**Hand-over after the visit to the regional plant protection service**

The service wants an eight-rotor spraying drone to lend to village cooperatives, which now treat small, wet and terraced fields with knapsack sprayers. It buys by tender, so every figure below will be measured at acceptance, and its own mechanics will do the repairs. Plan on 120 machines a year in the middle price class: cost counts, but a machine that stands idle in the spraying season costs them more.

- Carries 10 litres (10 kg) and flies 10 minutes on a charge, starting full.
- Sprays at least 2 L/min over a swath of about 4 m.
- Uses the packs and chargers they own: 12 cells, 44.4 V, 16 Ah, hard case 224 × 163 × 90 mm, 4.2 kg. Steady draw in hover is 3.2 kW. The pack is changed in the field without tools.
- No more than 2.4 m across in flight, because it starts from field tracks.
- For transport it stands in a space 1.1 m long, 0.75 m wide and 0.85 m high, beside the water drum. One person gets it ready without tools.
- No more than 20 kg with its battery and an empty tank. Two people must be able to carry it full.
- If one motor stops with a full tank, it must still hold its height and land.
- Lands full at 1.5 m/s on hard ground without lasting damage.
- Works in light rain, in its own chemical mist and in hot sun, and is hosed down after work.
- A broken blade, motor or arm is changed at the field's edge with hand keys.

# The design

**What one stopped motor asks**

I budget 15.4 kg ready to fill. Adding up the pieces in the metals I choose below gives nearer 17.9 kg, so I size for the heavier case: 27.9 kg at take-off, or 274 N. Hover then takes 34 N a rotor.

A stopped motor is harder. To balance lift, pitch, roll and yaw on the other seven, four rotors must give 48 N each, the one opposite the dead motor 40 N, and the last two 20 N each. I ask for 55 N from every rotor.

**Eight arms around one tank**

The arms must fold. Sideways they can't: neighbouring hinge pins are only 125 mm apart and each arm reaches 637 mm past its own pin, so every arm would lie across its neighbours. Plug-off arms would leave eight loose pieces in a wet field. So they fold down like an umbrella, through 85 degrees, with the blades laid in first.

This sets the height. With the arms' axes 710 mm above the ground, the folded arms hang about 25 mm clear. Rotors of 540 mm on a motor circle of 1,600 mm measure 2,140 mm over the discs and leave 72 mm between tips. The full 2.4 m would allow 612 mm rotors and about 12% less ideal hover power, but the arms grow by 94 mm and the legs with them. Folded height becomes 849 mm against 850, so I stay with 540.

The tank hangs between the folded arms; at 284 mm wide it clears them by 6 mm. A battery on top of the hub would be easy to reach, but lying over the latch screws it brings the height to 836 mm before it has a rail or strap, and it takes the satellite receiver's place. I put it in a saddle in the tank's top, where it slides out sideways.

The hub is two 1.9 mm plates of 7075 aluminium, 44 mm apart. An aluminium fork for each arm is screwed to both, so an arm's moment reaches the plates as push and pull in their own plane.

**A hinge that thrust keeps shut**

I take 60 N at the motor on a fresh battery, which puts 60 × 0.637 = 38 N m on the fold. The knuckle has a tongue pointing inboard, and thrust presses it down on a solid seat in the fork with 38 / 0.038 = 1,000 N. The latch above it has to hold only the arm's weight and its jolt on landing. Its 6 degree wedge takes up wear and is too shallow to be pushed back. Two springs shut it with 10 N; a thumb opens it 6 mm against 16 N.

An unlatched arm must not drop on a hand. Two disc springs load the hinge's phenolic bushes with 1,000 N. At a friction of 0.25 that brakes with 1,000 × 0.25 × (7.1 + 6.6) mm = 3.4 N m, against about 4 N m of weight, so the arm sinks gently. The friction is to be tested.

The arm is a 6061 tube, 30 × 1 mm. At the knuckle's mouth it sees 60 × 580 / 639 = 54 MPa, and it bends about 6 mm. Carbon would be stiffer and save half a kilogram over eight arms, but I don't need either enough to pay for it.

**Rotors and blades**

Each rotor sits directly on a bought 6010 outrunner with two 688 ball bearings. Hover takes 0.8 N m and the stopped-motor case 1.16, against 1.2 rated. Full thrust at 5,300 rpm takes 1.3, against a peak of 2. At 150 rpm/V a pack sagged to 41.5 V still gives 6,200 rpm unloaded.

The blades fold on pivots 29 mm from the shaft. Each weighs about 30 g with its centre at 110 mm, so at 5,300 rpm it pulls with 1,000 N. Its root is a wide eye with a barrel round the bore: 1,000 N over 130 mm² is 7.7 MPa. Centrifugal force straightens the blades, and a squeezed O-ring steadies them.

**Coming down full**

At 1.5 m/s the full machine brings 31 J. Upright legs under the hub would stand 216 mm apart beneath a centre of mass about 600 mm up, and tip on a 10 degree slope. Four legs splayed by 31 degrees put the feet 939 by 608 mm apart and pass between the folded arms. They are 7075 tubes, 25 × 1 mm, which spring where the feet slide. Where the rubber grips, the battery tray that ties them together takes the blow, so it is 4.76 mm of 7075.

**Liquid and current**

A bought diaphragm pump of 3.5 L/min feeds two flat-fan nozzles under the rear side motors, 1.5 m apart. They pass 1.2 L/min each at 3 bar. An 8 mm hose leads from the strainer through a flow meter to the pump; two 6 mm hoses run up the rear legs and along the arms, with slack at the folds.

The battery's keyed anti-spark plug is the isolator. It feeds a round board with four heavy copper layers and a socket for each arm. Two 14 AWG leads and a signal pair pass under each hinge pin, through a rounded nylon guard, to a speed controller below the motor. The motor supply has no fuse, since a blown main fuse would drop the aircraft. Each arm must get its own, close to the board, because a short could start a fire and the other seven rotors are meant to hold the machine up; the rating has to be worked out, and a test must show that the fuse blows before the battery's protection board cuts off all eight.

**Making and building 120 a year**

Only what comes in hundreds earns an injection mould: 960 blades of each hand and 960 motor covers, in glass-filled nylon. The tank is rotationally moulded polyethylene, with a saddle that widens by 7 degrees towards both sides so that the mould opens. Forks, knuckles, latches, motor mounts, rotor hubs and leg blocks are milled from 6061, with inside corners that a cutter can reach. Plates, tray and side brackets are laser-cut, and the brackets then bent. Panels are routed from phenolic laminate; pins, bushes and nozzle stems are turned; battery rails, wire guards and the front panel are printed in nylon.

Boards and side brackets go on the bottom plate first, then the arms, which pegs on their forks locate. Legs, panels and top plate follow. The tank comes up from below with tray and pump already on it. Motors go on next and blades last. For repair, a motor mount unclamps from its tube and its leads unplug at the speed controller, with the hub shut.

**Against the brief**

- **10 litres:** not settled. About 10.1 fit under the filler's lip, and a moulded tank's shrinkage and uneven wall can use up that 1%. The mould must allow for both; to be checked by filling.
- **10 minutes at 3.2 kW:** 3,200 / 44.4 = 72 A, and 80% of 16 Ah lasts 10.7 minutes. Little is spare; to be tested.
- **Spray:** two nozzles pass 2.4 L/min against 2, if the pump holds 3 bar. Its 3.5 L/min is quoted without a pressure, so its flow curve has to be checked before ordering. The 4 m swath is to be tested.
- **Their pack, changed without tools:** met with the arms open, if their plug fits; one strap, one plug, a 4 mm lift. Folded arms stand in its way. Whether their packs and chargers have this plug isn't known: the service must be asked, and the board's socket changed to suit.
- **Width in flight:** 2.14 m against 2.4, met.
- **Transport:** 961 × 635 × 755 mm over the feet and raised tongues, against 1,100 × 750 × 850, met. Folding needs no tools, and one person can raise each arm: (4 + 3.4) / 0.637 = 12 N at the motor.
- **Mass:** about 17.9 kg, met against 20 but over my own budget; to be weighed.
- **Carrying full:** two grips bear 137 N each. A gloved hand is about 110 mm wide and 30 mm thick at the fingers. With 18 mm to the guard rail and 100 mm between the brackets' cheeks it wouldn't close round the grip, so it gets 50 mm to the rail, 41 mm to the floor below and 126 mm between the cheeks, which clear the arms by 8 mm; to be tested with gloves on. So long a bracket takes 137 N × 69 mm = 9.5 N m in its bend, or 114 MPa against a yield of 160.
- **One motor out:** not shown yet. It takes 48 of the 55 N I ask for, but no rotor has been measured, and 1.16 of 1.2 N m leaves the motors only 3%. Thrust and winding heat must be measured on a stand, and a motor that falls short replaced by a larger one; the controller's response is to be tested. With all eight running, full thrust is only 1.6 times the weight, which limits hard manoeuvres.
- **Landing:** to be tested. I estimate up to 470 MPa in the tray on the hardest ground, against a yield of 503, so the first machine gets dropped full on dry concrete.
- **Rain, mist and sun:** to be tested, since the hub's hinge openings and the motors' cooling windows aren't sealed. Wet, hot nylon is weaker, so sample blades get pulled in that state.
- **Hosing down:** missed for the hub. The hinge openings let water reach the power board, so the hub must be wiped. The board must be potted, and the plugs and fuses inside the hub must be sealed ones outside the potting, so that a torn lead or a blown fuse can still be changed; this adds some mass, and their room between the forks is to be checked. For the motors, with their open windows, it is to be tested.
- **Field repair:** met for blade, motor and arm tube, with hand keys; on the two spraying arms the hose's cable ties must also be cut and renewed. A broken knuckle comes out with the hub shut too. Panels at the hub's rim would stand in the way of its pin or the pin's screw, so five of them stand 14 mm further in. The front one carries the range finder and stays at the rim; two screws from below free it, and its lead, modelled without slack as yet, must be cut 80 mm longer so that it can be drawn out. With the pin out and the latch held back, the arm moves 12 mm outwards and 8 mm down, and then slides out under the fork's bridge.
- **Price:** not costed, so still open; parts, moulds and assembly have to be priced for 120 a year before the tender.

**Before release**

Two needs are still missed: the arms' own fuses and the hub's sealed power board. The model that follows has neither, and both hold up its release.

design.py (build123d, millimetres) builds the pieces and their assembly, and ends with product, the parts list, where each made piece names the folder of its shop programs. Its other words: bodies: what moves as one, the first standing still; joins: how the copies of a body hold; joints: a tree, each at 0 in the pose drawn; stops: copies that meet at the end of a range; springs: their two ends; cables: drawn only; order: each copy with the way it comes from, and how far; show: about six seconds of the product at work; carries: the load of its use; yearly: how many are made in a year; spec: the ratings, loads, sizes and flows of such a product; drives: what moves each axis; tools: tool points with their payload; balances: it walks, flies, swims or balances. Part 1 of 3:

FILE: design.py
"""Eight-rotor crop-spraying drone with folding arms and blades and a 10 litre tank."""

import functools
import math

from build123d import *


# ---- Layout
ARMS = 8
ARM_ANGLES = [22.5 + 360 / ARMS * k for k in range(ARMS)]
ARM_Z = 710  # height of the arms' axes: folded, they hang 25 clear of the ground
MOTOR_R = 800
PIVOT_R = 163
FOLD = 85
ROTOR_D = 540
ROTOR_ANGLES = [94, 96, 96, 83, 100, 91, 88, 90]
NOZZLE_ARMS = [0, 3]

# ---- Screw holes
CLEAR = {3: 3.4, 4: 4.5, 5: 5.5}
PITCH = {3: 0.5, 4: 0.7, 5: 0.8, 6: 1}
CORE = {3: 2.5, 4: 3.3, 5: 4.2, 6: 5}

# ---- Hub
HUB_R = 185
PLATE_T = 1.9
PANEL_T = 3
HUB_IN = 22  # from the arms' axes to each plate
HUB_OUT = HUB_IN + PLATE_T
PANEL_R, PANEL_W = 149, 64  # inboard of the fold pins, which are drawn out past the panels
FRONT_R, FRONT_W, FRONT_FOOT, FRONT_FOOT_H = 163, 76, 10, 12
FRONT_SCREWS = [(x, FRONT_FOOT / 2 - FRONT_R) for x in (-27, 27)]
PANEL_ANGLES = [45, 90, 135, 225, 315]
FRONT = 270
TAB_AT, TAB_W, TAB_RELIEF, TAB_LEAD = 22, 10, 1.3, 0.5
CABLE_SLOT_Y, CABLE_SLOT = 128, (10, 36)
GROMMET_HOLE, LEAD_D = 12, 3
SPRAY_SOCKET_AT, SPRAY_SOCKET_D, SPRAY_SOCKET_FLAT = (-17, -144), 13, 11.8  # takes an SP13 panel socket
ANTENNA_D, ANTENNA_H = 52, 12

# ---- Fork, knuckle and latch, measured from the fold's pin
KNUCKLE_W, FORK_W = 37, 53
PIN_D, PIN_HEAD, PIN_PLAY, PIN_SEAT, PIN_THREAD, PIN_DRILL = 8, 16.5, 0.05, 3, 11, 14  # its head runs in the near cheek, its end is drawn home in the far one
BUSH_D, BUSH_PRESS, BUSH_L, BUSH_FLANGE, BUSH_T = 11, 0.05, 4.8, 19, 1.2
SHIM = (10, 16, 1)  # DIN 988
DISC, DISC_FREE, DISC_TRAVEL = (8.2, 16, 0.9), 1.25, 0.26  # DIN 2093 A 16: two in series press the bushes with 1000 N, which brakes the fold with 3.4 N m
DISC_H = DISC_FREE - DISC_TRAVEL
FAR_CHEEK = -KNUCKLE_W / 2 - BUSH_T
NEAR_CHEEK = 0.3 - FAR_CHEEK
PIN_END, PIN_SHOULDER = FAR_CHEEK - PIN_SEAT, SHIM[2] + 2 * DISC_H - FAR_CHEEK
FORK_IN, FORK_OUT = -59, 25
TAIL_X, TAIL_W, TAIL_Z = -74, 29, 13.5
RIM_X, BRIDGE_X, BRIDGE_Z = -3, 16, 18
BEAM_X, BEAM_Z, LATCH_BOSS, LATCH_BOSS_Z = -33, 9, 10, 6.5
SEAT_Z, WAY_X, WAY_Z, WAY_W = 14, -71.5, 16, 24
FORK_CORNER = 3.3
FORK_WINDOW = (-29.5, -4.5, 33, 24)  # middle and size
FORK_TOP_SCREWS = [(x, y) for x in (-52, -17) for y in (-23, 23)]
FORK_BOTTOM_SCREWS = [(x, y) for x in (-52, 4) for y in (-23, 23)]
FORK_THREAD, FORK_DRILL = 8, 10
FORK_PEGS, PEG_D, PEG_H, PEG_LEAD = [(-38, -23.2), (-38, 23.2)], 5, 1.7, 0.4  # place the fork on the bottom plate
TONGUE_X, TONGUE_END, TONGUE_W, TONGUE_TOP = -43, -29, 16, HUB_OUT
WEDGE_X, WEDGE = -33, 6  # the tongue's top falls inboard, so that the latch draws it onto its seat and can't be pushed back by it
KNUCKLE_BORE_X, THROAT_X, THROAT_W, THROAT_CORNER = 15, 11, 24, 4.2
GUARD_NOSE, GUARD_BORE, GUARD_T = 7.5, 21, 1
LATCH_BACK, LATCH_FRONT, LATCH_NOSE, LATCH_W, LATCH_EDGE = -62.5, -48.5, -38.5, WAY_W - 0.2, 0.6
LATCH_X, LATCH_TRAVEL, LATCH_SPARE = -54, 6, 2  # its screw; the way back that frees the tongue, and the way on that takes up wear
SHOULDER_D, SHOULDER_L, SHOULDER_M = 6, 16, 5  # ISO 7379
LATCH_SLOT, LATCH_TOP = SHOULDER_D + 0.2, WAY_Z + SHOULDER_L - 0.1
SPRING_D, SPRING_WIRE, SPRING_COILS, SPRING_FREE, SPRING_L = 4.5, 0.5, 16, 29, 20  # the pair shuts the latch with 10 N; 16 N holds it open
SPRING_Y, SPRING_Z, SPRING_HOLE = 6.5, 19.4, 4.8

# ---- Split collar, alike on knuckle and motor mount
TUBE_D, TUBE_WALL = 30, 1
COLLAR_R, COLLAR_BORE, COLLAR_GRIP, WIRE_BORE = 17.5, TUBE_D + 0.1, 42, 25
LUG_W, LUG_Z, COLLAR_FLAT = 14, -25, 4
CLAMP_AT, CLAMP_Z, CLAMP_SEAT, CLAMP_SPOT = (8, 24), -20.5, 5, 6.2  # from the mouth
LOCATE_AT, LOCATE_HOLE = 16, 3.3
SLIT_W, SLIT_L, SLIT_SAW, SLIT_Z = 1.5, 24, 40, -33

# ---- Motor mount and cover, measured from the motor's axis
MOUNT_R, MOUNT_WALL, DECK_T = 31, 2, 3.5
MOUNT_BORE_X, MOUNT_NECK_X = -30, -33
MOUNT_MOUTH = MOUNT_BORE_X - COLLAR_GRIP
MOTOR_SCREWS = [(16 * math.cos(math.radians(a)), 16 * math.sin(math.radians(a))) for a in (45, 135, 225, 315)]  # four M4 on a 32 circle
SHAFT_HOLE, PHASE_X, PHASE_HOLE, PHASE_EDGE = 12, 21.5, 10, 0.8
COVER_SCREWS, COVER_THREAD, COVER_DRILL = [(0, -25), (0, 25)], 8, 10
COVER_H, COVER_WALL, COVER_EDGE, COVER_SEAT = 8, 3, 6, 3
VENTS, VENT = (-15, -9, -3, 3), (2.5, 22)
STEM_X, STEM_L, STEM_D, STEM_FLANGE, STEM_THREAD, STEM_DRILL = 17, 41, 8, (16, 3), 9, 12
TUBE_START = PIVOT_R + KNUCKLE_BORE_X
TUBE_L = MOTOR_R + MOUNT_BORE_X - TUBE_START
ESC, ESC_X, ESC_CORNER, ESC_PAD_T, ESC_GAP = (32, 34, 12), -3, 3, 2, 1.6  # the cover's posts press it up, and squeeze the pad by a fifth
POST_D, POST_RIM = 4, 3

# ---- Motor 6010, from its base
MOTOR_D, MOTOR_H, STATOR_D, STACK, STACK_Z = 66, 25, 60, 10, 7.5
SLOTS, POLES, SHAFT_D = 24, 28, 8
BEARING_Z = (2, 13)

# ---- Rotor
HUB_SCREW_X, PILOT_D = 9, 4  # two M3 on an 18 circle
BLADE_X, BOSS_D, BOSS_THREAD, BOSS_DRILL = 29, 10, 8.5, 10.5  # each boss takes its blade's whole pull
ROTOR_W, ROTOR_BASE_T, ROTOR_CAP_T, BLOCK_X = 18, 5.5, 2.66, 12.5
ROOT_T, ROOT_R, ROOT_L, ROOT_CORNER, ROOT_HOLE, WASHER_T = 4.4, 16, 13, 3, BOSS_D + 0.3, 0.5
BARREL_D, BARREL_H, BARREL_DRAFT, BARREL_FILLET = 18, 9, 3, 1.2  # stands out of both faces of the lug, and spreads the pull along the boss
DAMPER_CORD, DAMPER_GAP = 2.5, 2  # an O-ring, squeezed by a fifth, presses on each root whatever its moulded thickness
ROTOR_HUB_H = ROTOR_BASE_T + BARREL_H + 2 * WASHER_T + DAMPER_GAP
BLADE_FOLD = 93
# Radius, chord, its middle ahead of the pivot line, thickness, blade angle
BLADE = [(41, 30, 0, 4.2, 0), (50, 29, -1, 4.2, 12), (62, 34, -3, 4.2, 22), (78, 40, -4, 4.2, 23), (100, 41, -4, 4, 20),
         (130, 38, -3, 3.6, 16), (165, 33, -2, 3.1, 13), (200, 27, -1, 2.6, 11), (230, 21, -1, 2.1, 9), (252, 16, -1, 1.7, 8), (264, 11, -1, 1.5, 8), (ROTOR_D / 2, 6, -1, 1.3, 8)]

# ---- Side brackets and range finder
BRACKET_T, BRACKET_BEND = 3.04, 3.5  # the machine is carried by their grips
BRACKET_IN, BRACKET_OUT, BRACKET_W, BRACKET_WALL_W = 148, 306, 132, 54
CHEEK_X, CHEEK_TOP = 220, 44
BRACKET_BOLTS = [(165, -22), (165, 22)]
BRACKET_CABLE_Z = HUB_IN - 8.1
GRIP_AT, GRIP_D, RAIL_AT, RAIL_D = (234, 32), 20, (298, 36), 8  # a gloved hand closes round the grip
BAR_L, BAR_THREAD, BAR_DRILL = BRACKET_W - 2 * BRACKET_T, 10, 13
RADIO, RADIO_X, AERIALS, AERIAL = (24, 66, 10), 186, [(-2, -27), (-2, 27)], (11, 12)  # low, and inboard of the hand that takes the grip
HOOD, HOOD_WALL, HOOD_SCREW_X, EYE_X, EYE_D = (72, 38, 19), 2, 29, 11, 14

# ---- Boards
BOARD_R, BOARD_T, BOARD_POST, TRAY_POST, POST_STUD = 72, 2, 8, 14, 5
BOARD_SCREWS = [(x, y) for x in (-40, 40) for y in (-40, 40)]
BOARD_Z = -HUB_IN + BOARD_POST
CONTROLLER_TRAY_Z = BOARD_Z + BOARD_T + TRAY_POST
ARM_SOCKET_R, AUX_SOCKET_R, AUX_ANGLES = 58, 60, [180, 270]
ARM_PIN_R, XT60_PITCH, XT60_HOLE = ARM_SOCKET_R + 1.6, 7.2, 2.7  # pins of an XT60PW socket
AUX_PIN_R, XT30_PITCH, XT30_HOLE = AUX_SOCKET_R + 0.9, 5, 1.9  # pins of an XT30PW socket
CONTROLLER, TAPE_T = (54, 72, 14), 1
REGULATOR, REGULATOR_X = (36, 28, 14), -127  # under closed plate, away from the slots
MAIN_SOCKET_X, MAIN_SOCKET, MAIN_SCREW_Y, MAIN_NOSE, MAIN_PLUG_L = 134, (12, 24), 18, 12, 16
FEED_PADS, FEED_HOLE = [(MAIN_SOCKET_X, -6), (MAIN_SOCKET_X, 6)], 4.5
BOARD_TONGUE, BOARD_TONGUE_W, BOARD_CORNER = 144, 28, 3  # takes the battery's current in planes that lie on each other, so that it makes no field at the compass

# ---- Legs and tray
LEG_D, LEG_WALL, LEG_TOP, LEG_SPLAY, LEG_HEADING = 25, 1, (108, 112), 31, 28  # a full machine lands at 1.5 m/s: the legs spring where the feet slide, and tray and tank where they grip
LEG_BORE, LEG_START, LEG_BOLT_AT = LEG_D + 0.1, 8.5, 20
BLOCK_W, BLOCK_L, BLOCK_TAIL, BLOCK_TAIL_T, BLOCK_SCREWS = 32, 30, 30, 8, [(-24, -10), (-24, 10)]
FOOT_D, FOOT_BORE, FOOT_L, FOOT_T, FOOT_EDGE = 31, LEG_D - 0.6, 26, 6, 8
TRAY_T, TRAY = 4.76, (256, 163)
TRAY_WINDOW, TRAY_GUSSET, TRAY_WINDOW_R = (228, 136), 32, 16  # the gussets carry the tank's bosses
TRAY_TAB_W, TRAY_TAB_H = 20, 5  # two tabs centre the tray in the tank's saddle
EAR_IN, EAR_ROOT, EAR_R = (130, 95), 40, 20  # each ear takes a leg's pull and a quarter of tank and battery, and sweeps round the tank's hump
BATTERY, PAD, PAD_Y = (224, 163, 90), (150, 16, 3), 25
RUNNER_Y, RUNNER_T, LIP_H, LIP_X, STOP_H, STOP_T = 68, 4, 4, -113, 22, 5  # the pack lies between each rail's stop and its lip, and is lifted over the lip
SLIDE_Y, SLIDE_WALL, SLIDE_BOSS_H, SLIDE_SCREW = 82.7, 4, 12, (131, 87)
SLIDE_SCREWS = [(sx * SLIDE_SCREW[0], sy * SLIDE_SCREW[1]) for sy in (1, -1) for sx in (-1, 1)]
STRAP_W, STRAP_T, STRAP_Z, EYE_BAR, EYE_PLATE = 25, 1.2, 26, (-104, -96), (36, 44)  # the strap crosses the open end, where a hand reaches its buckle

# ---- Tank and spray gear; heights from the arms' axes
TANK_WALL = 3.5
TANK_FLOOR = -278  # 10 litres stand under the filler's lip while the front hump keeps its air
TANK = [(TANK_FLOOR, 210, 222, 30), (-240, 278, 290, 50), (-154, 284, 284, 53), (-40, 130, 250, 38)]  # height, width, length, corner; 6 clear of the folded arms
TANK_BLENDS, TANK_EDGE = (30, 20, 30), 7
SADDLE_Z, SADDLE_Y, SADDLE_DRAFT = -133, (89, 93), 7  # the battery's recess; it widens to both sides, the way the mould opens
SUMP = (38, 25, TANK_FLOOR - 14)  # radius above and below, height of its floor
NECK_D, NECK_MOUTH, NECK_AT, NECK_LEAN, NECK_L = 66, 42, (0, 117, -106), 55, 52  # its lip stands over the 10 litre level
FILLER_D, FILLER_H = 48, 19  # takes a 48 x 4 screw cap
DRAIN_D, DRAIN_H, STRAINER_T, STRAINER_SLOT = 32, 15, 8, 0.3  # takes a 32 x 3 screw cap with its strainer
INSERT_HOLE, INSERT_FLANGE, OUTLET_HOLE, LEVEL_HOLE, LEVEL_M, LEVEL_FLANGE = 11, 2, 25, 16, 12, 3  # every port is spin-welded, so that it seals and holds
DECK_INSERTS = [(x, y) for x in (-106, 106) for y in (-62, 62)]
FLOOR_INSERTS = [(22, -62), (64, -36), (58, 44)]
LEVEL_X, LEVEL_Z = -41, -217  # warns of the last third
EMPTY_AT = (-50, -40)  # stops the pump at the last half litre
PUMP_AT, PUMP_SCREWS = (70, -146), [(x, y) for x in (-18, 18) for y in (12, 70)]
PUMP_BRACKET_T = 3.04
METER_AT, METER_SCREWS = (56, 0), [(0, -11), (0, 11)]
HOSE_D, HOSE_AT, TIES = 6, (18.2, 0), (330, 480, 640)  # beside the tube, clear of the tank when folded
LEG_HOSE_AT, LEG_TIE_AT = 15.7, 70  # on the rear legs

HUB = Pos(0, 0, ARM_Z)
TRAY_Z = SADDLE_Z + INSERT_FLANGE
PUMP_BRACKET_Z = TANK[0][0] - INSERT_FLANGE - PUMP_BRACKET_T
SIN, COS = math.sin(math.radians(LEG_SPLAY)), math.cos(math.radians(LEG_SPLAY))
BLOCK_STEP = (-HUB_OUT - TRAY_Z - TRAY_T - BLOCK_TAIL_T) / COS  # along the leg, from the upper block to the lower
LEG_L = round((ARM_Z - HUB_OUT - FOOT_EDGE - (FOOT_D / 2 - FOOT_EDGE) * SIN) / COS + FOOT_EDGE - FOOT_T - LEG_START, 1)
LEG_PLACES = [HUB * Pos(sx * LEG_TOP[0], sy * LEG_TOP[1], -HUB_OUT) * Rot(0, 0, sy * (90 - sx * (90 - LEG_HEADING))) for sx, sy in ((1, 1), (-1, 1), (-1, -1), (1, -1))]
LEG_AXIS = Rot(0, 180 - LEG_SPLAY, 0)  # z runs down the leg
LOWER_BLOCKS = [p * Pos(BLOCK_STEP * SIN, 0, -BLOCK_STEP * COS) for p in LEG_PLACES]
NECK = Pos(NECK_AT) * Rot(-NECK_LEAN, 0, 0)
LEVEL = Pos(LEVEL_X, -(TANK[1][2] + (TANK[2][2] - TANK[1][2]) * (LEVEL_Z - TANK[1][0]) / (TANK[2][0] - TANK[1][0])) / 2, LEVEL_Z) \
    * Rot(90 + math.degrees(math.atan((TANK[2][2] - TANK[1][2]) / 2 / (TANK[2][0] - TANK[1][0]))), 0, 0)

UP, DOWN = (Align.CENTER, Align.CENTER, Align.MIN), (Align.CENTER, Align.CENTER, Align.MAX)
CUT = Mode.SUBTRACT
FLIP, TO_Y, TO_X = Rot(180, 0, 0), Rot(-90, 0, 0), Rot(0, 90, 0)  # z turned down, to +y, to +x


def spot(place, x=0, y=0, z=0):
    """A point of a placed piece, in the coordinates that it is placed in."""
    return [round(v, 3) for v in (place * Pos(x, y, z)).position]


def way(place, x, y, z):
    return [round(v, 6) for v in (place * Pos(x, y, z)).position - place.position]


def near(shapes, points):
    """Those vertices or edges that lie nearest to the points."""
    return [min(shapes, key=lambda s: (s.center() - Vector(p)).length) for p in points]


def level(part, z):
    return [e for e in part.edges() if abs(e.bounding_box().min.Z - z) < 0.01 and abs(e.bounding_box().max.Z - z) < 0.01]


def turned(profile):
    """A solid about z from (radius, height) points."""
    with BuildPart() as body:
        with BuildSketch(Plane.XZ):
            Polygon(*profile, align=None)
        revolve(axis=Axis.Z)
    return body.part


@functools.cache
def tapped(size, thread, drill):
    """A blind tapped hole down from z = 0, with the drill's point."""
    core = CORE[size] / 2
    return turned([(0, 0), (0, -drill - 0.6 * core), (core, -drill), (core, -thread), (size / 2, -thread), (size / 2, 0)])


def polar(r, angle, across=0):
    return tuple(spot(Rot(0, 0, angle), r, across)[:2])


# ======================================================================== Hub

def panel_slots():
    with BuildSketch() as slots:
        for angle in PANEL_ANGLES:
            with Locations(*[Rot(0, 0, angle) * Pos(PANEL_R + PANEL_T / 2, y) for y in (-TAB_AT, TAB_AT)]):
                RectangleRounded(PANEL_T + 0.3, TAB_W + 0.8, 0.4)
    return slots.sketch


def fork_holes(screws):
    return [polar(PIVOT_R + x, a, y) for a in ARM_ANGLES for x, y in screws]


def make_top_plate():
    narrow, wide, rim = WAY_W / 2 + 0.5, KNUCKLE_W / 2 + 0.6, FORK_W / 2 + 0.3
    side = [(LATCH_BACK - LATCH_TRAVEL - 1.5, narrow), (TONGUE_END - 0.5, narrow), (TONGUE_END - 0.5, wide), (RIM_X - 2, wide), (RIM_X - 2, rim), (40, rim)]
    with BuildSketch() as notch:  # the latch slides in it, the tongue swings up through it, the fork's rim stands in it
        Polygon(*[(x, -y) for x, y in side], *side[::-1], align=None)
        fillet(near(notch.vertices(), [(x, s * y) for x, y in side[:5:2] for s in (-1, 1)]), 1.7)
    slots = panel_slots()
    with BuildPart() as plate:
        with BuildSketch():
            RegularPolygon(HUB_R, ARMS, rotation=ARM_ANGLES[0])
            with PolarLocations(PIVOT_R, ARMS, ARM_ANGLES[0]):
                add(notch.sketch, mode=CUT)
            add(slots, mode=CUT)
            with GridLocations(2 * BRACKET_IN + BRACKET_T, 0, 2, 1):
                RectangleRounded(BRACKET_T + 0.6, BRACKET_WALL_W + 1.2, 0.4, mode=CUT)
            with GridLocations(0, 2 * CABLE_SLOT_Y, 1, 2):
                SlotOverall(CABLE_SLOT[1], CABLE_SLOT[0], rotation=90, mode=CUT)
            with Locations(*fork_holes(FORK_TOP_SCREWS)):
                Circle(CLEAR[3] / 2, mode=CUT)
        extrude(amount=PLATE_T)
    return plate.part


BOTTOM_M3 = fork_holes(FORK_BOTTOM_SCREWS) + BOARD_SCREWS + FRONT_SCREWS + [(s * x, y) for s in (-1, 1) for x, y in BRACKET_BOLTS] + [(MAIN_SOCKET_X, s * MAIN_SCREW_Y) for s in (-1, 1)]
BOTTOM_M5 = [tuple(spot(p, u, v)[:2]) for p in LEG_PLACES for u, v in BLOCK_SCREWS]


def flatted(d, flat):
    """A circle with one flat, which keeps a socket from turning."""
    with BuildSketch() as shape:
        Circle(d / 2)
        with Locations((flat, 0)):
            Rectangle(d, d, mode=CUT)
    return shape.sketch


def make_bottom_plate():
    slots, socket_hole = panel_slots(), flatted(SPRAY_SOCKET_D + 0.2, SPRAY_SOCKET_FLAT + 0.2)
    with BuildPart() as plate:
        with BuildSketch():
            RegularPolygon(HUB_R, ARMS, rotation=ARM_ANGLES[0])
            with PolarLocations(PIVOT_R + LUG_Z - 3 + 30, ARMS, ARM_ANGLES[0]):  # the collars swing down through these
                RectangleRounded(60, KNUCKLE_W + 1.2, 3, mode=CUT)
            add(slots, mode=CUT)
            with Locations((MAIN_SOCKET_X, 0)):
                RectangleRounded(MAIN_SOCKET[0] + 0.4, MAIN_SOCKET[1] + 2, 3.2, mode=CUT)
            with Locations(SPRAY_SOCKET_AT):
                add(socket_hole, mode=CUT)
            for holes, d in ((BOTTOM_M3, CLEAR[3]), (BOTTOM_M5, CLEAR[5]), (fork_holes(FORK_PEGS), PEG_D + 0.2)):
                with Locations(*holes):
                    Circle(d / 2, mode=CUT)
        extrude(amount=PLATE_T)
    return plate.part


def panel_outline():
    with BuildSketch() as outline:
        Rectangle(PANEL_W, 2 * HUB_IN - 0.2)
        with GridLocations(2 * TAB_AT, 0, 2, 1):
            Rectangle(TAB_W, 2 * HUB_OUT - 0.4)
            with GridLocations(TAB_W + 2 * TAB_RELIEF, 2 * HUB_IN - 0.2, 2, 2):
                Circle(TAB_RELIEF, mode=CUT)
        chamfer([v for v in outline.vertices() if abs(v.Y) > HUB_OUT - 0.3], TAB_LEAD)
    return outline.sketch


def make_wall_panel():
    outline = panel_outline()
    with BuildPart() as panel:
        extrude(outline, amount=PANEL_T)
    return panel.part


FRONT_CABLE_HOLE = 8


def make_front_panel():
    """It stands on two feet, screwed from below, and is drawn out forwards with the hub shut."""
    with BuildPart() as panel:
        with Locations((0, -0.1, 0)):
            Box(FRONT_W, 2 * HUB_IN - 0.2, PANEL_T, align=UP)
        with Locations(*[(x, -HUB_IN, PANEL_T) for x, y in FRONT_SCREWS]):
            Box(FRONT_FOOT, FRONT_FOOT_H, FRONT_FOOT + PANEL_T, align=(Align.CENTER, Align.MIN, Align.MAX))
        with Locations(*[Pos(x, -HUB_IN, -FRONT_FOOT / 2) * TO_Y for x, y in FRONT_SCREWS]):
            Cylinder(2.3 / 2, 9, align=UP, mode=CUT)
        with GridLocations(2 * HOOD_SCREW_X, 0, 2, 1):
            Hole(CLEAR[3] / 2)
        Hole(FRONT_CABLE_HOLE / 2)
    return panel.part


def make_controller_tray():
    x, y = BOARD_SCREWS[-1]
    quarter = [(CONTROLLER[0] / 2, 20), (x + 9, y + 2), (x + 2, y + 9), (20, CONTROLLER[1] / 2)]
    half = [(u, -v) for u, v in quarter[::-1]] + quarter
    with BuildPart() as tray:
        with BuildSketch() as outline:
            Polygon(*half, *[(-u, -v) for u, v in half], align=None)
            fillet(outline.vertices(), 4)
            with Locations(*BOARD_SCREWS):
                Circle(CLEAR[3] / 2, mode=CUT)
        extrude(amount=PANEL_T)
    return tray.part


def make_distribution_board():
    with BuildPart() as board:
        with BuildSketch() as outline:
            Circle(BOARD_R)
            with Locations((BOARD_TONGUE / 2, 0)):
                Rectangle(BOARD_TONGUE, BOARD_TONGUE_W)
            fillet([v for v in outline.vertices() if v.X > 0 and abs(v.Y) > 1], BOARD_CORNER)
        extrude(amount=BOARD_T)
        with Locations(*BOARD_SCREWS):
            Hole(3.2 / 2)
        with Locations(*FEED_PADS):
            Hole(FEED_HOLE / 2)
        with Locations(*[polar(ARM_PIN_R, a, s * XT60_PITCH / 2) for a in ARM_ANGLES for s in (-1, 1)]):
            Hole(XT60_HOLE / 2)
        with Locations(*[polar(AUX_PIN_R, a, s * XT30_PITCH / 2) for a in AUX_ANGLES for s in (-1, 1)]):
            Hole(XT30_HOLE / 2)
    return board.part


BRACKET_FLOOR = [(BRACKET_IN + 9, BRACKET_WALL_W / 2), (BRACKET_IN + 15, 37), (BRACKET_IN + 40, 45), (CHEEK_X, BRACKET_W / 2 - 8)]
BRACKET_WALL_TOP, CHEEK_CORNER = HUB_OUT + 0.5, 6


def make_side_bracket():
    outer = BRACKET_BEND + BRACKET_T
    with BuildPart() as bracket:
        with BuildSketch(Plane.YZ.offset(CHEEK_X)) as channel:  # floor and two cheeks
            with Locations((0, -HUB_IN)):
                Rectangle(BRACKET_W, CHEEK_TOP + HUB_IN, align=UP[1:])
            fillet(channel.vertices().sort_by(Axis.Y)[:2], outer)
            with Locations((0, -HUB_IN + BRACKET_T + 50)):
                RectangleRounded(BAR_L, 100, BRACKET_BEND, mode=CUT)
        extrude(amount=BRACKET_OUT - CHEEK_X)
        fillet(bracket.edges().filter_by(Axis.Y).group_by(Axis.Z)[-1], CHEEK_CORNER)
        with BuildSketch(Plane.XY.offset(-HUB_IN)):
            side = [(BRACKET_IN + outer, BRACKET_WALL_W / 2), *BRACKET_FLOOR]
            Polygon(*[(x, -y) for x, y in side], *side[::-1], align=None)
        extrude(amount=BRACKET_T)
        with BuildSketch(Plane.XZ) as wall:  # closes the hub's side and stands in the top plate's slot
            Polygon((BRACKET_IN, -HUB_IN), (BRACKET_IN + outer + 1, -HUB_IN), (BRACKET_IN + outer + 1, -HUB_IN + BRACKET_T), (BRACKET_IN + BRACKET_T, -HUB_IN + BRACKET_T),
                    (BRACKET_IN + BRACKET_T, BRACKET_WALL_TOP), (BRACKET_IN, BRACKET_WALL_TOP), align=None)
            fillet(near(wall.vertices(), [(BRACKET_IN + BRACKET_T, -HUB_IN + BRACKET_T)]), BRACKET_BEND)
            fillet(near(wall.vertices(), [(BRACKET_IN, -HUB_IN)]), outer)
        extrude(amount=BRACKET_WALL_W / 2, both=True)
        with Locations(*[(x, y, -HUB_IN) for x, y in BRACKET_BOLTS]):
            Cylinder(CLEAR[3] / 2, 10, mode=CUT)
        with Locations(*[Pos(x, 0, z) * TO_Y for x, z in (GRIP_AT, RAIL_AT)]):
            Cylinder(CLEAR[4] / 2, 2 * BRACKET_W, mode=CUT)
        with BuildSketch(Plane.YZ.offset(BRACKET_IN)):  # the radio's cable is laid in from above, with its grommet
            SlotCenterPoint((0, BRACKET_WALL_TOP), (0, BRACKET_CABLE_Z), GROMMET_HOLE)
        extrude(amount=BRACKET_T, mode=CUT)
    return bracket.part


def bar(d):
    hole = tapped(4, BAR_THREAD, BAR_DRILL)
    with BuildPart() as rod:
        Cylinder(d / 2, BAR_L, align=UP)
        chamfer(rod.edges().filter_by(GeomType.CIRCLE), 0.5)
        with Locations(FLIP, Pos(0, 0, BAR_L)):
            add(hole, mode=CUT)
    return rod.part


def make_grip():
    return bar(GRIP_D)


def make_guard_rail():
    return bar(RAIL_D)


def make_sensor_hood():
    w, h, depth = HOOD
    with BuildPart() as hood:
        with BuildSketch():
            RectangleRounded(w, h, 12)
        extrude(amount=depth)
        fillet(hood.edges().group_by(Axis.Z)[-1], 4)
        with BuildSketch():
            RectangleRounded(w - 2 * HOOD_WALL, h - 2 * HOOD_WALL, 10)
            with GridLocations(2 * HOOD_SCREW_X + 4, 0, 2, 1):
                SlotOverall(12, 8, mode=CUT)
        extrude(amount=depth - HOOD_WALL - 1, mode=CUT)
        with GridLocations(2 * EYE_X, 0, 2, 1):
            Cylinder(EYE_D / 2 + 0.25, depth, align=UP, mode=CUT)
        with GridLocations(2 * HOOD_SCREW_X, 0, 2, 1):
            Cylinder(2.3 / 2, 9, align=UP, mode=CUT)
    return hood.part


# ======================================================================== Arm

FORK_RELIEFS = [(BRIDGE_X - 2.3, y) for y in (FAR_CHEEK + 2.3, NEAR_CHEEK - 2.3)]
FORK_GAP, FORK_MIDDLE = NEAR_CHEEK - FAR_CHEEK, (NEAR_CHEEK + FAR_CHEEK) / 2
PIN_SINK = 11.2  # for an ISO 10642 M5


def make_fork():
    screw = tapped(3, FORK_THREAD, FORK_DRILL)
    peg = turned([(0, 0), (PEG_D / 2, 0), (PEG_D / 2, PEG_LEAD - PEG_H), (PEG_D / 2 - PEG_LEAD, -PEG_H), (0, -PEG_H)])
    half, r = FORK_W / 2, CLEAR[5] / 2
    pin = turned([(0, half), (PIN_HEAD / 2 + 0.5, half), (PIN_HEAD / 2, half - 0.5), (PIN_HEAD / 2, 0), (PIN_D / 2, 0), (PIN_D / 2, PIN_END), (r, PIN_END), (r, PIN_SINK / 2 - r - half), (PIN_SINK / 2, -half), (0, -half)])
    with BuildPart() as fork:
        with BuildSketch(Plane.XY.offset(-HUB_IN)) as plan:
            with Locations(((FORK_IN + FORK_OUT) / 2, 0)):
                RectangleRounded(FORK_OUT - FORK_IN, FORK_W, 3)
            with Locations((TAIL_X + 15, 0)):
                RectangleRounded(30, TAIL_W, 3)
            fillet(near(plan.vertices(), [(FORK_IN, s * TAIL_W / 2) for s in (-1, 1)]), 7.5)
        extrude(amount=HUB_IN + HUB_OUT)
        with Locations((RIM_X - 50, 0, HUB_IN)):  # the top plate lies here
            Box(100, 100, 10, align=UP, mode=CUT)
        for x, z in ((0, BEAM_Z), (100, BRIDGE_Z), (FORK_IN - 101, TAIL_Z)):  # way for the knuckle and the wires
            with Locations((x, FORK_MIDDLE, z)):
                Box(200, FORK_GAP, 50, align=DOWN, mode=CUT)
        with Locations((LATCH_X, 0, LATCH_BOSS_Z)):
            Cylinder(LATCH_BOSS / 2, BEAM_Z - LATCH_BOSS_Z, align=UP)
        with BuildSketch(Plane.XY.offset(BEAM_Z)) as well:
            with Locations(((BEAM_X + BRIDGE_X) / 2, FORK_MIDDLE)):
                Rectangle(BRIDGE_X - BEAM_X, FORK_GAP)
            fillet(well.vertices().sort_by(Axis.X)[:2], FORK_CORNER)
            with Locations(*FORK_RELIEFS):
                Circle(FORK_CORNER)
        extrude(amount=30, mode=CUT)
        for x, z in ((WAY_X, WAY_Z), (TONGUE_X - 1, SEAT_Z)):  # the latch's way, and the seat that takes the thrust
            with BuildSketch(Plane.XY.offset(z)):
                with Locations((x / 2, 0)):
                    RectangleRounded(-x, WAY_W, FORK_CORNER)
            extrude(amount=30, mode=CUT)
        with BuildSketch(Plane.XZ):
            with Locations(FORK_WINDOW[:2]):
                RectangleRounded(*FORK_WINDOW[2:], 7.5)
        extrude(amount=FORK_W, both=True, mode=CUT)
        with Locations(TO_Y):
            add(pin, mode=CUT)
        with Locations(*[(x, y, -HUB_IN) for x, y in FORK_PEGS]):
            add(peg)
        with Locations(*[Pos(x, y, HUB_IN) for x, y in FORK_TOP_SCREWS], *[Pos(x, y, -HUB_IN) * FLIP for x, y in FORK_BOTTOM_SCREWS]):
            add(screw, mode=CUT)
        with Locations((LATCH_X, 0, HUB_IN)):
            Cylinder(SHOULDER_M / 2, HUB_IN, align=DOWN, mode=CUT)
    return fork.part


PIN_R, PIN_HEAD_R = (PIN_D - BUSH_PRESS - PIN_PLAY) / 2, (PIN_HEAD - PIN_PLAY) / 2  # the shank keeps its play once the bushes are pressed in and have closed
PIN_PROFILE = [(0, PIN_END), (PIN_R - 0.3, PIN_END), (PIN_R, PIN_END + 0.6), (PIN_R, PIN_SHOULDER), (PIN_HEAD_R, PIN_SHOULDER), (PIN_HEAD_R, FORK_W / 2), (0, FORK_W / 2)]


def make_fold_pin():
    body, hole = turned(PIN_PROFILE), tapped(5, PIN_THREAD, PIN_DRILL)
    with BuildPart() as pin:
        add(body)
        with Locations(Pos(0, 0, PIN_END) * FLIP):
            add(hole, mode=CUT)
    return pin.part


BUSH_R = (BUSH_D + BUSH_PRESS) / 2
BUSH_PROFILE = [(PIN_D / 2, -BUSH_L), (BUSH_R - 0.3, -BUSH_L), (BUSH_R, 0.6 - BUSH_L), (BUSH_R, 0), (BUSH_FLANGE / 2, 0), (BUSH_FLANGE / 2, BUSH_T), (PIN_D / 2, BUSH_T)]


def make_friction_bush():
    return turned(BUSH_PROFILE)


@functools.cache
def collar_section():
    """A ring's outside, drawn out to a flat at each side for the locating screw, and down into the clamp's lug."""
    half = KNUCKLE_W / 2
    side = [polar(COLLAR_R, math.degrees(math.atan2(COLLAR_FLAT, half) + math.acos(COLLAR_R / math.hypot(half, COLLAR_FLAT)))), (half, COLLAR_FLAT), (half, -COLLAR_FLAT), (LUG_W / 2, LUG_Z)]
    with BuildSketch() as section:
        Circle(COLLAR_R)
        Polygon(*[(-y, z) for y, z in side], *side[::-1], align=None)
    return section.sketch


@functools.cache
def collar_cuts(inward, seat, wire_depth):
    """Bore, slit and screw holes of a collar whose mouth is at x = 0; inward is the sign of x along the bore."""
    r = COLLAR_BORE / 2
    bore = turned([(0, 0), (r + 0.5, 0), (r, 0.5), (r, seat), (WIRE_BORE / 2, seat), (WIRE_BORE / 2, wire_depth), (0, wire_depth)])
    clamp = turned([(0, -20), (1.5, -20), (1.5, 0), (CLEAR[3] / 2, 0), (CLEAR[3] / 2, CLAMP_SEAT), (CLAMP_SPOT / 2, CLAMP_SEAT), (CLAMP_SPOT / 2, 20), (0, 20)])
    with BuildPart() as cuts:
        add(Rot(0, 90 * inward, 0) * bore)
        with BuildSketch(Plane.XZ):
            with Locations((0, SLIT_Z)):
                SlotCenterToCenter(2 * SLIT_L, SLIT_SAW)
        extrude(amount=SLIT_W / 2, both=True)
        with Locations(*[Pos(inward * x, 0, CLAMP_Z) * TO_Y for x in CLAMP_AT]):
            add(clamp)
        with Locations(Pos(inward * LOCATE_AT, 0, 0) * TO_Y):
            Cylinder(1.5, 20, align=UP)
    return cuts.part


def wedge(x):
    """Height of the tongue's top, and of the shut latch's underside."""
    return TONGUE_TOP + (x - WEDGE_X) * math.tan(math.radians(WEDGE))


KNUCKLE_MOUTH, KNUCKLE_SEAT = KNUCKLE_BORE_X + COLLAR_GRIP, COLLAR_GRIP + GUARD_T
FOLD_SIN, FOLD_COS = math.sin(math.radians(FOLD)), math.cos(math.radians(FOLD))
KNUCKLE_BACK = [((BRIDGE_X - COLLAR_R * FOLD_SIN) / FOLD_COS, COLLAR_R), (-25, (BRIDGE_X + 25 * FOLD_COS) / FOLD_SIN)]  # folded, it lies flat on the fork's bridge
KNUCKLE_SIDE = [(TONGUE_X, SEAT_Z), (-30, SEAT_Z), (KNUCKLE_BORE_X - 2, LUG_Z), (KNUCKLE_BORE_X, LUG_Z), (KNUCKLE_BORE_X, COLLAR_R), *KNUCKLE_BACK, (WEDGE_X, TONGUE_TOP), (TONGUE_X, wedge(TONGUE_X))]


def make_knuckle():
    section, cuts = collar_section(), collar_cuts(-1, KNUCKLE_SEAT, KNUCKLE_MOUTH - TONGUE_X)
    with BuildPart() as knuckle:
        with BuildSketch(Plane.XZ) as side:
            Polygon(*KNUCKLE_SIDE, align=None)
            fillet(near(side.vertices(), [KNUCKLE_SIDE[1], KNUCKLE_BACK[1]]), 6)
            Circle(BUSH_D / 2, mode=CUT)
        extrude(amount=KNUCKLE_W / 2, both=True)
        with Locations(*[(TONGUE_END - 20, s * (TONGUE_W / 2 + 10), 10) for s in (-1, 1)]):
            Box(40, 20, 40, mode=CUT)
        with BuildSketch():  # the throat opens the bore from below, so that the leads meet only the guard
            with Locations((THROAT_X - 25, 0)):
                RectangleRounded(50, THROAT_W, THROAT_CORNER)
        extrude(amount=LUG_Z, mode=CUT)
        with BuildSketch(Plane.YZ.offset(KNUCKLE_BORE_X)):
            add(section)
        extrude(amount=COLLAR_GRIP)
        with Locations((KNUCKLE_MOUTH, 0, 0)):
            add(cuts, mode=CUT)
    return knuckle.part


def make_wire_guard():  # lines the throat and covers the tube's cut end; the tube holds it in by its flange
    inside, outside, flange, nose = GUARD_BORE / 2, WIRE_BORE / 2 - 0.2, TUBE_D / 2 - 0.2, GUARD_NOSE - KNUCKLE_BORE_X
    with BuildPart() as guard:
        with BuildSketch(Plane.XZ) as section:
            Polygon((inside, nose), (outside, nose), (outside, -GUARD_T), (flange, -GUARD_T), (flange, 0), (inside, 0), align=None)
            fillet(near(section.vertices(), [(inside, nose), (outside, nose), (inside, 0)]), 0.85)
        revolve(axis=Axis.Z)
    return guard.part


LATCH_SLOT_ENDS = (LATCH_X - LATCH_SPARE + 0.1, LATCH_X + LATCH_TRAVEL - 0.1)


def make_latch():
    """A sprung bolt. The tongue's end pushes it back as the arm is raised, and it shuts by itself."""
    throat = (LATCH_FRONT, wedge(LATCH_FRONT))
    with BuildPart() as latch:
        with BuildSketch(Plane.XZ) as side:
            Polygon((LATCH_BACK, WAY_Z), (LATCH_FRONT, WAY_Z), throat, (LATCH_NOSE, wedge(LATCH_NOSE)), (LATCH_NOSE, LATCH_TOP), (LATCH_BACK, LATCH_TOP), align=None)
            fillet(near(side.vertices(), [throat]), FORK_CORNER)
            fillet(near(side.vertices(), [(LATCH_NOSE, wedge(LATCH_NOSE))]), 0.5)
        extrude(amount=LATCH_W / 2, both=True)
        chamfer(level(latch.part, LATCH_TOP), LATCH_EDGE)
        with BuildSketch(Plane.XY.offset(WAY_Z)):
            SlotCenterPoint((sum(LATCH_SLOT_ENDS) / 2, 0), (LATCH_SLOT_ENDS[0], 0), LATCH_SLOT)
        extrude(amount=SHOULDER_L, mode=CUT)
        with Locations(*[Pos(WAY_X, s * SPRING_Y, SPRING_Z) * TO_X for s in (-1, 1)]):
            Cylinder(SPRING_HOLE / 2, SPRING_L, align=UP, mode=CUT)
    return latch.part


def make_latch_spring():
    return ring(SPRING_D - 2 * SPRING_WIRE, SPRING_D, SPRING_L)


TUBE_HOLES = [COLLAR_GRIP - LOCATE_AT, TUBE_L - COLLAR_GRIP + LOCATE_AT]


def make_arm_tube():
    with BuildPart() as tube:
        with BuildSketch(Plane.YZ):
            Circle(TUBE_D / 2)
            Circle(TUBE_D / 2 - TUBE_WALL, mode=CUT)
        extrude(amount=TUBE_L)
        with Locations(*[Pos(x, 0, 0) * TO_Y for x in TUBE_HOLES]):  # they set the motor upright
            Cylinder(LOCATE_HOLE / 2, TUBE_D, align=UP, mode=CUT)
    return tube.part


DECK_Z = COLLAR_R - DECK_T
MOUNT_WIRE_DEPTH = COLLAR_GRIP + 10


def make_motor_mount():
    section, cuts, screw = collar_section(), collar_cuts(1, COLLAR_GRIP, MOUNT_WIRE_DEPTH), tapped(3, COVER_THREAD, COVER_DRILL)
    with BuildPart() as mount:
        with BuildSketch(Plane.XY.offset(-COLLAR_R)) as plan:
            Circle(MOUNT_R)
            with Locations((MOUNT_NECK_X / 2, 0)):
                Rectangle(-MOUNT_NECK_X, KNUCKLE_W)
            fillet(near(plan.vertices(), [(-25, -KNUCKLE_W / 2), (-25, KNUCKLE_W / 2)]), 8)
        extrude(amount=2 * COLLAR_R)
        with BuildSketch(Plane.YZ.offset(MOUNT_MOUTH)):
            add(section)
        extrude(amount=MOUNT_NECK_X - MOUNT_MOUTH)
        with BuildSketch(Plane.XY.offset(-COLLAR_R)) as room:  # for the speed controller
            Circle(MOUNT_R - MOUNT_WALL)
            with Locations(*[(x, y * 1.08) for x, y in COVER_SCREWS]):
                Circle(5.5, mode=CUT)
            fillet([v for v in room.vertices() if abs(v.Y) > 26 and abs(v.X) > 3], 6)
        extrude(amount=COLLAR_R + DECK_Z, mode=CUT)
        with Locations((MOUNT_MOUTH, 0, 0)):
            add(cuts, mode=CUT)
        with Locations(*[Pos(x, y, DECK_Z) * FLIP for x, y in MOTOR_SCREWS]):
            CounterSinkHole(CLEAR[4] / 2, 4.5, DECK_T, 90)
        with Locations((0, 0, DECK_Z)):
            Cylinder(SHAFT_HOLE / 2, DECK_T, align=UP, mode=CUT)
        with Locations(Pos(PHASE_X, 0, DECK_Z) * FLIP):  # no sharp edge where the leads bend
            CounterSinkHole(PHASE_HOLE / 2, PHASE_HOLE / 2 + PHASE_EDGE, DECK_T, 90)
        with Locations(*[Pos(x, y, -COLLAR_R) * FLIP for x, y in COVER_SCREWS]):
            add(screw, mode=CUT)
    return mount.part


def dish(r, depth, edge):
    with BuildPart() as body:
        Cone(r - depth * math.tan(math.radians(2)), r, depth, align=DOWN)
        fillet(body.edges().group_by(Axis.Z)[0], edge)
    return body.part


def cover_outside():
    """The cover before it is hollowed: vents, the stem's hole, and screw wells drafted from below."""
    body = dish(MOUNT_R, COVER_H, COVER_EDGE)
    well = turned([(0, 0), (0, -COVER_H), (3.4, -COVER_H), (3.2, -COVER_SEAT), (CLEAR[3] / 2 + 0.05, -COVER_SEAT), (CLEAR[3] / 2, 0)])
    with BuildPart() as cover:
        add(body)
        with Locations(*COVER_SCREWS):
            add(well, mode=CUT)
        with BuildSketch(Plane.XY.offset(-COVER_H)):
            with Locations(*[(x, 0) for x in VENTS]):
                SlotOverall(VENT[1], VENT[0], rotation=90)
            with Locations((STEM_X, 0)):  # a drain where no stem is fitted
                Circle(CLEAR[4] / 2)
        extrude(amount=COVER_WALL, mode=CUT)
    return cover.part


def cover_room():
    body = dish(MOUNT_R - COVER_WALL, COVER_H - COVER_WALL, COVER_EDGE - COVER_WALL)
    with BuildPart() as room:
        add(body)
        with Locations(*[(x, y * 1.02) for x, y in COVER_SCREWS]):
            Cone(5.7, 5.4, COVER_H, align=DOWN, mode=CUT)
    return room.part


ESC_BASE = DECK_Z - ESC_GAP - ESC[2]


def cover_posts():
    """Four posts, notched for the speed controller's corners."""
    seat, corner = ESC_BASE + COLLAR_R, ESC_CORNER * (1 - math.sqrt(0.5))
    height = COVER_H - COVER_WALL + 1 + seat + POST_RIM
    with BuildPart() as posts:
        with Locations((ESC_X, 0, seat + POST_RIM)):
            with GridLocations(ESC[0] - 2 * corner, ESC[1] - 2 * corner, 2, 2):
                Cone(POST_D / 2 + height * math.tan(math.radians(0.75)), POST_D / 2, height, align=DOWN)
        with BuildSketch(Plane.XY.offset(seat)):
            with Locations((ESC_X, 0)):
                RectangleRounded(ESC[0] + 0.4, ESC[1] + 0.4, ESC_CORNER + 0.2)
        extrude(amount=POST_RIM, taper=-3, mode=CUT)
    return posts.part


def make_mount_cover():
    outside, room, posts = cover_outside(), cover_room(), cover_posts()
    with BuildPart() as cover:
        add(outside)
        add(room, mode=CUT)
        add(posts)
    return cover.part


STEM_PROFILE = [(0, 0), (0, -STEM_L), (STEM_D / 2 - 0.5, -STEM_L), (STEM_D / 2, 0.5 - STEM_L), (STEM_D / 2, -STEM_FLANGE[1] - 4), (STEM_FLANGE[0] / 2, -STEM_FLANGE[1]), (STEM_FLANGE[0] / 2, 0)]


def make_nozzle_stem():
    body, hole = turned(STEM_PROFILE), tapped(4, STEM_THREAD, STEM_DRILL)
    with BuildPart() as stem:
        add(body)
        with Locations(Pos(0, 0, 0), Pos(0, 0, -STEM_L) * FLIP):
            add(hole, mode=CUT)
    return stem.part


# ======================================================================== Rotor

def make_rotor_hub():
    hole = tapped(3, BOSS_THREAD, BOSS_DRILL)
    with BuildPart() as hub:
        with BuildSketch():
            SlotCenterToCenter(2 * BLADE_X, ROTOR_W)
        extrude(amount=ROTOR_BASE_T)
        Box(2 * BLOCK_X, ROTOR_W, ROTOR_HUB_H, align=UP)  # its ends stop the folded blades
        with GridLocations(2 * BLADE_X, 0, 2, 1):
            Cylinder(BOSS_D / 2, ROTOR_HUB_H, align=UP)
            with Locations((0, 0, ROTOR_HUB_H)):
                add(hole, mode=CUT)
        with GridLocations(2 * HUB_SCREW_X, 0, 2, 1):
            Hole(CLEAR[3] / 2)
        Hole(PILOT_D / 2 + 0.05)
    return hub.part


def make_rotor_cap():
    with BuildPart() as cap:
        with BuildSketch():
            SlotCenterToCenter(2 * BLADE_X, ROTOR_W - 2)
            with Locations(*[(s * x, 0) for s in (-1, 1) for x in (HUB_SCREW_X, BLADE_X)]):
                Circle(CLEAR[3] / 2, mode=CUT)
        extrude(amount=ROTOR_CAP_T)
    return cap.part


def blade_section(r, chord, middle, thick, angle):
    """A cambered section, leading edge to +y, with a blunt trailing edge; at the root it becomes a plain oval."""
    foil, slope, points = min(angle / 20, 1) if r < 70 else 1, math.tan(math.radians(angle)), []
    for k in range(-9, 10):
        u = (1 - math.cos(k * math.pi / 9.6)) / (1 - math.cos(9 * math.pi / 9.6))
        half = (1 - foil) * math.sqrt(u * (1.02 - u)) * 0.97 * thick + foil * (1.3 * math.sqrt(u) * (1 - u) * (thick - 0.45) + 0.4 * math.sqrt(u))
        y = middle + chord * (0.5 - u)
        points.append((r - BLADE_X, y, y * slope + foil * 0.12 * chord * u * (1 - u) + math.copysign(half, k)))
    return Face(Wire([Edge.make_spline([Vector(p) for p in points], parameters=list(range(19))), Edge.make_line(points[-1], points[0])]))


@functools.cache
def make_blade_ccw():
    sections = [blade_section(*row) for row in BLADE]
    with BuildPart() as blade:
        with BuildSketch() as lug:
            Circle(ROOT_R)
            split(bisect_by=Plane.YZ, keep=Keep.BOTTOM)
            Rectangle(ROOT_L, 2 * ROOT_R, align=(Align.MIN, Align.CENTER))
            fillet(near(lug.vertices(), [(ROOT_L, s * ROOT_R) for s in (-1, 1)]), ROOT_CORNER)
        extrude(amount=ROOT_T / 2, both=True, taper=1)
        with BuildSketch():
            Circle(BARREL_D / 2)
        extrude(amount=BARREL_H / 2, both=True, taper=BARREL_DRAFT)
        fillet([min(level(blade.part, s * ROOT_T / 2), key=lambda e: abs(e.length - math.pi * BARREL_D)) for s in (-1, 1)], BARREL_FILLET)
        loft(sections)
        Hole(ROOT_HOLE / 2)
    return blade.part


def make_blade_cw():
    other = make_blade_ccw()
    with BuildPart() as blade:
        mirror(other, about=Plane.XZ)
    return blade.part

# ======================================================================== Legs, tray and tank

def make_leg_block():
    half = BLOCK_W / 2
    with BuildPart() as block:
        with BuildSketch(Plane.XZ) as side:
            heel = (-half / COS + BLOCK_TAIL_T * SIN / COS, -BLOCK_TAIL_T)
            Polygon((-BLOCK_TAIL, 0), (-BLOCK_TAIL, -BLOCK_TAIL_T), heel, *[(BLOCK_L * SIN + s * half * COS, -BLOCK_L * COS + s * half * SIN) for s in (-1, 1)], (half / COS, 0), align=None)
            fillet(near(side.vertices(), [heel]), 6)
            with Locations((LEG_BOLT_AT * SIN, -LEG_BOLT_AT * COS)):
                Circle(CLEAR[4] / 2, mode=CUT)
        extrude(amount=half, both=True)
        with Locations(LEG_AXIS * Pos(0, 0, BLOCK_L)):
            CounterSinkHole(LEG_BORE / 2, LEG_BORE / 2 + 0.5, 2 * BLOCK_L, 90)
        with Locations(LEG_AXIS * Pos(-half, 0, 0)):  # the cross bolt draws this slit shut
            Box(BLOCK_W / 2, SLIT_W, 100, mode=CUT)
        with Locations(*BLOCK_SCREWS):
            Cylinder(5 / 2, 2 * BLOCK_TAIL_T + 1, mode=CUT)
    return block.part


LEG_HOLES = [LEG_BOLT_AT - LEG_START, LEG_BOLT_AT - LEG_START + BLOCK_STEP]


def make_leg():
    with BuildPart() as leg:
        Cylinder(LEG_D / 2, LEG_L, align=UP)
        Hole(LEG_D / 2 - LEG_WALL)
        with Locations(*[Pos(0, 0, z) * TO_Y for z in LEG_HOLES]):
            Cylinder(CLEAR[4] / 2, 2 * LEG_D, mode=CUT)
    return leg.part


TRAY_SCREWS = [tuple(spot(p, u, v)[:2]) for p in LOWER_BLOCKS for u, v in BLOCK_SCREWS]


def make_battery_tray():
    x, y = TRAY[0] / 2, TRAY[1] / 2
    ear = [(x, 45), (154, 106), *[tuple(spot(LOWER_BLOCKS[0], u, v)[:2]) for u, v in ((-17, -17), (-17, 17), (-31, 17))], EAR_IN, (EAR_ROOT, y)]  # between the tank's hump and the folded arm
    ear += [(TRAY_TAB_W / 2 + TRAY_TAB_H, y), (TRAY_TAB_W / 2, y + TRAY_TAB_H)]
    right = [(u, -v) for u, v in ear[::-1]] + ear
    with BuildSketch() as window:
        Rectangle(*TRAY_WINDOW)
        chamfer(window.vertices(), TRAY_GUSSET)
        fillet(window.vertices(), TRAY_WINDOW_R)
    with BuildPart() as tray:
        with BuildSketch() as outline:
            Polygon(*right, *[(-u, -v) for u, v in right], align=None)
            fillet([v for v in outline.vertices() if math.dist((abs(v.X), abs(v.Y)), EAR_IN) > 1], 3)
            fillet(near(outline.vertices(), [(sx * EAR_IN[0], sy * EAR_IN[1]) for sx in (-1, 1) for sy in (-1, 1)]), EAR_R)
            add(window.sketch, mode=CUT)
            for holes, size in ((TRAY_SCREWS + DECK_INSERTS, 5), (SLIDE_SCREWS, 3)):
                with Locations(*holes):
                    Circle(CLEAR[size] / 2, mode=CUT)
        extrude(amount=TRAY_T)
    return tray.part


@functools.cache
def make_rear_battery_rail():
    end, reach, eye_end, eye_top = BATTERY[0] / 2, SLIDE_SCREW[0], EYE_BAR[0] + EYE_PLATE[0], EYE_PLATE[1]
    with BuildPart() as rail:
        with BuildSketch(Plane.XZ.offset(-SLIDE_Y)):  # the runner, with a ramp up to the lip
            Polygon((-reach - 4, 0), (end, 0), (end, RUNNER_T), (LIP_X, RUNNER_T), (LIP_X, RUNNER_T + LIP_H), (LIP_X - 5, RUNNER_T + LIP_H), (-reach - 4, 2), align=None)
        extrude(amount=SLIDE_Y - RUNNER_Y)
        with BuildSketch():  # the stop, braced to the screw's boss
            Polygon((end, RUNNER_Y), (end + STOP_T, RUNNER_Y), (end + 2 * STOP_T, SLIDE_Y), (end, SLIDE_Y), align=None)
        extrude(amount=STOP_H)
        with BuildSketch(Plane.XZ.offset(-SLIDE_Y)):  # the side wall, with the strap's eye
            Polygon((-reach, 0), (reach, 0), (reach, SLIDE_BOSS_H), (end + 2 * STOP_T, STOP_H), (eye_end + 10, STOP_H), (eye_end - 16, eye_top),
                    (EYE_BAR[0], eye_top), (EYE_BAR[0], SLIDE_BOSS_H), (-reach, SLIDE_BOSS_H), align=None)
            with Locations((EYE_BAR[1] + 1.5, STRAP_Z)):
                Rectangle(3, STRAP_W + 2, mode=CUT)
        extrude(amount=-SLIDE_WALL)
        with Locations(*SLIDE_SCREWS[:2]):
            Cylinder(4, SLIDE_BOSS_H, align=UP)
            Hole(2.3 / 2)
    return rail.part


def make_front_battery_rail():
    other = make_rear_battery_rail()
    with BuildPart() as rail:
        mirror(other, about=Plane.XZ)
    return rail.part


def make_battery_pad():  # keeps the pack off the hub's screw heads as it is lifted out
    with BuildPart() as pad:
        with BuildSketch():
            RectangleRounded(PAD[0], PAD[1], 4)
        extrude(amount=PAD[2])
    return pad.part


PUMP_BRACKET_M3 = [(PUMP_AT[0] + x, PUMP_AT[1] + y) for x, y in PUMP_SCREWS] + [(METER_AT[0] + x, METER_AT[1] + y) for x, y in METER_SCREWS]


def make_pump_bracket():
    with BuildPart() as bracket:
        with BuildSketch() as outline:
            Polygon((12, -72), (44, -92), (44, -142), (96, -142), (96, -62), (74, -28), (70, 54), (44, 54), (44, -32), (12, -52), align=None)
            fillet(outline.vertices(), 5)
            for holes, size in ((PUMP_BRACKET_M3, 3), (FLOOR_INSERTS, 5)):
                with Locations(*holes):
                    Circle(CLEAR[size] / 2, mode=CUT)
        extrude(amount=PUMP_BRACKET_T)
    return bracket.part


def inset(line, wall):
    """A line of (half width, height) points from bottom to top, moved in by wall."""
    ways = [0, *[math.atan2(b[1] - a[1], b[0] - a[0]) for a, b in zip(line, line[1:])], math.pi]
    return [(x - wall * math.sin((a + b) / 2) / math.cos((b - a) / 2), z + wall * math.cos((a + b) / 2) / math.cos((b - a) / 2)) for (x, z), a, b in zip(line, ways, ways[1:])]


@functools.cache
def tank_body(wall):
    """The closed tank's outside, or with wall the room in it."""
    wide, long = (inset([(row[i] / 2, row[0]) for row in TANK], wall) for i in (1, 2))
    rows = [((a[1] + b[1]) / 2, 2 * a[0], 2 * b[0], row[3] - (row[1] / 2 - a[0] + row[2] / 2 - b[0]) / 2) for a, b, row in zip(wide, long, TANK)]
    floor, saddle, top, reach = rows[0][0], SADDLE_Z - wall, rows[-1][0], TANK[2][1] / 2 + 10
    flare = reach * math.tan(math.radians(SADDLE_DRAFT))
    with BuildPart() as tank:
        for z, w, length, corner in rows:
            with BuildSketch(Plane.XY.offset(z)):
                RectangleRounded(w, length, corner)
        loft(ruled=True)
        for row, blend in zip(rows, TANK_BLENDS):
            fillet(level(tank.part, row[0]), blend - wall)
        for x in (-reach, 0, reach):
            with BuildSketch(Plane.YZ.offset(x)) as recess:
                Polygon(*[(s * (y + wall + flare * (x != 0)), z) for s, y, z in ((-1, SADDLE_Y[0], saddle), (1, SADDLE_Y[0], saddle), (1, SADDLE_Y[1], top + 10), (-1, SADDLE_Y[1], top + 10))], align=None)
                fillet(recess.vertices().sort_by(Axis.Y)[:2], 6 + wall)
        loft(ruled=True, mode=CUT)
        boxes = [(e, e.bounding_box()) for e in tank.edges()]
        fillet([e for e, b in boxes if b.min.Z > top - 0.1 or b.min.Z > saddle - 0.1 and max(-b.min.Y, b.max.Y) < SADDLE_Y[1] + wall + flare and b.min.X * b.max.X > 0], TANK_EDGE - wall)
        slope = (SUMP[0] - SUMP[1]) / (TANK[0][0] - SUMP[2])
        low = SUMP[1] - wall * (math.hypot(1, slope) - slope)
        with Locations((0, 0, SUMP[2] + wall)):
            Cone(low, low + slope * (floor - SUMP[2] - wall), floor - SUMP[2] - wall, align=UP)
        fillet([e for e in level(tank.part, floor) if e.bounding_box().max.X < SUMP[0] + 5 and e.bounding_box().min.X > -SUMP[0] - 5], 4 + wall)
        fillet(level(tank.part, SUMP[2] + wall), 7 - wall)
        with Locations(NECK):
            Cylinder(NECK_D / 2 - wall, NECK_L - wall, align=UP)
        fillet([e for e in tank.edges(Select.NEW) if e.length > 60], 3 + wall)
        fillet(tank.faces().filter_by(GeomType.PLANE).sort_by_distance(spot(NECK, z=NECK_L))[0].edges(), 6 - wall)
    return tank.part


EMPTY = Pos(*EMPTY_AT, TANK[0][0]) * FLIP
TANK_HOLES = [*[(Pos(x, y, SADDLE_Z), INSERT_HOLE) for x, y in DECK_INSERTS], *[(Pos(x, y, TANK[0][0]) * FLIP, INSERT_HOLE) for x, y in FLOOR_INSERTS],
              (Pos(0, 0, SUMP[2]) * FLIP, OUTLET_HOLE), (LEVEL, LEVEL_HOLE), (EMPTY, LEVEL_HOLE), (NECK * Pos(0, 0, NECK_L), NECK_MOUTH)]


def make_tank():
    outside, room = tank_body(0), tank_body(TANK_WALL)
    with BuildPart() as tank:
        add(outside)
        add(room, mode=CUT)
        for place, d in TANK_HOLES:
            with Locations(place):
                Cylinder(d / 2, 2 * TANK_WALL + 2, mode=CUT)
    return tank.part


# ======================================================================== Bought pieces

def keyed(body, flats, top, depth):
    """The body with a hexagon socket."""
    with BuildPart() as screw:
        add(body)
        with BuildSketch(Plane.XY.offset(top)):
            RegularPolygon(flats / 2, 6, major_radius=False)
        extrude(amount=-depth, mode=CUT)
    return screw.part


def shank(d, length):
    return [(0, -length), (0.38 * d, -length), (d / 2, 0.12 * d - length)]


def cap_screw(d, length):  # ISO 4762
    head, key = {3: (5.5, 2.5), 4: (7, 3)}[d]
    return keyed(turned([*shank(d, length), (d / 2, 0), (head / 2, 0), (head / 2, 0.9 * d), (head / 2 - 0.1 * d, d), (0, d)]), key, d, 0.55 * d)


def button_screw(d, length):  # ISO 7380
    r, h = 0.95 * d, 0.55 * d
    return keyed(turned([*shank(d, length), (d / 2, 0), (r, 0), (r, 0.15 * h), (0.8 * r, 0.62 * h), (0.44 * r, h), (0, h)]), {3: 2, 4: 2.5, 5: 3}[d], h, 0.6 * h)


def sunk_screw(d, length):  # ISO 10642
    return keyed(turned([*shank(d, length), (d / 2, -0.62 * d), (1.12 * d, 0), (0, 0)]), {4: 2.5, 5: 3}[d], 0, 0.38 * d)


def tapping_screw(length):
    return turned([(0, -length), (0.3, -length), (1.45, 2.3 - length), (1.45, 0), (2.75, 0), (2.75, 1.4), (1.8, 2.4), (0, 2.4)])
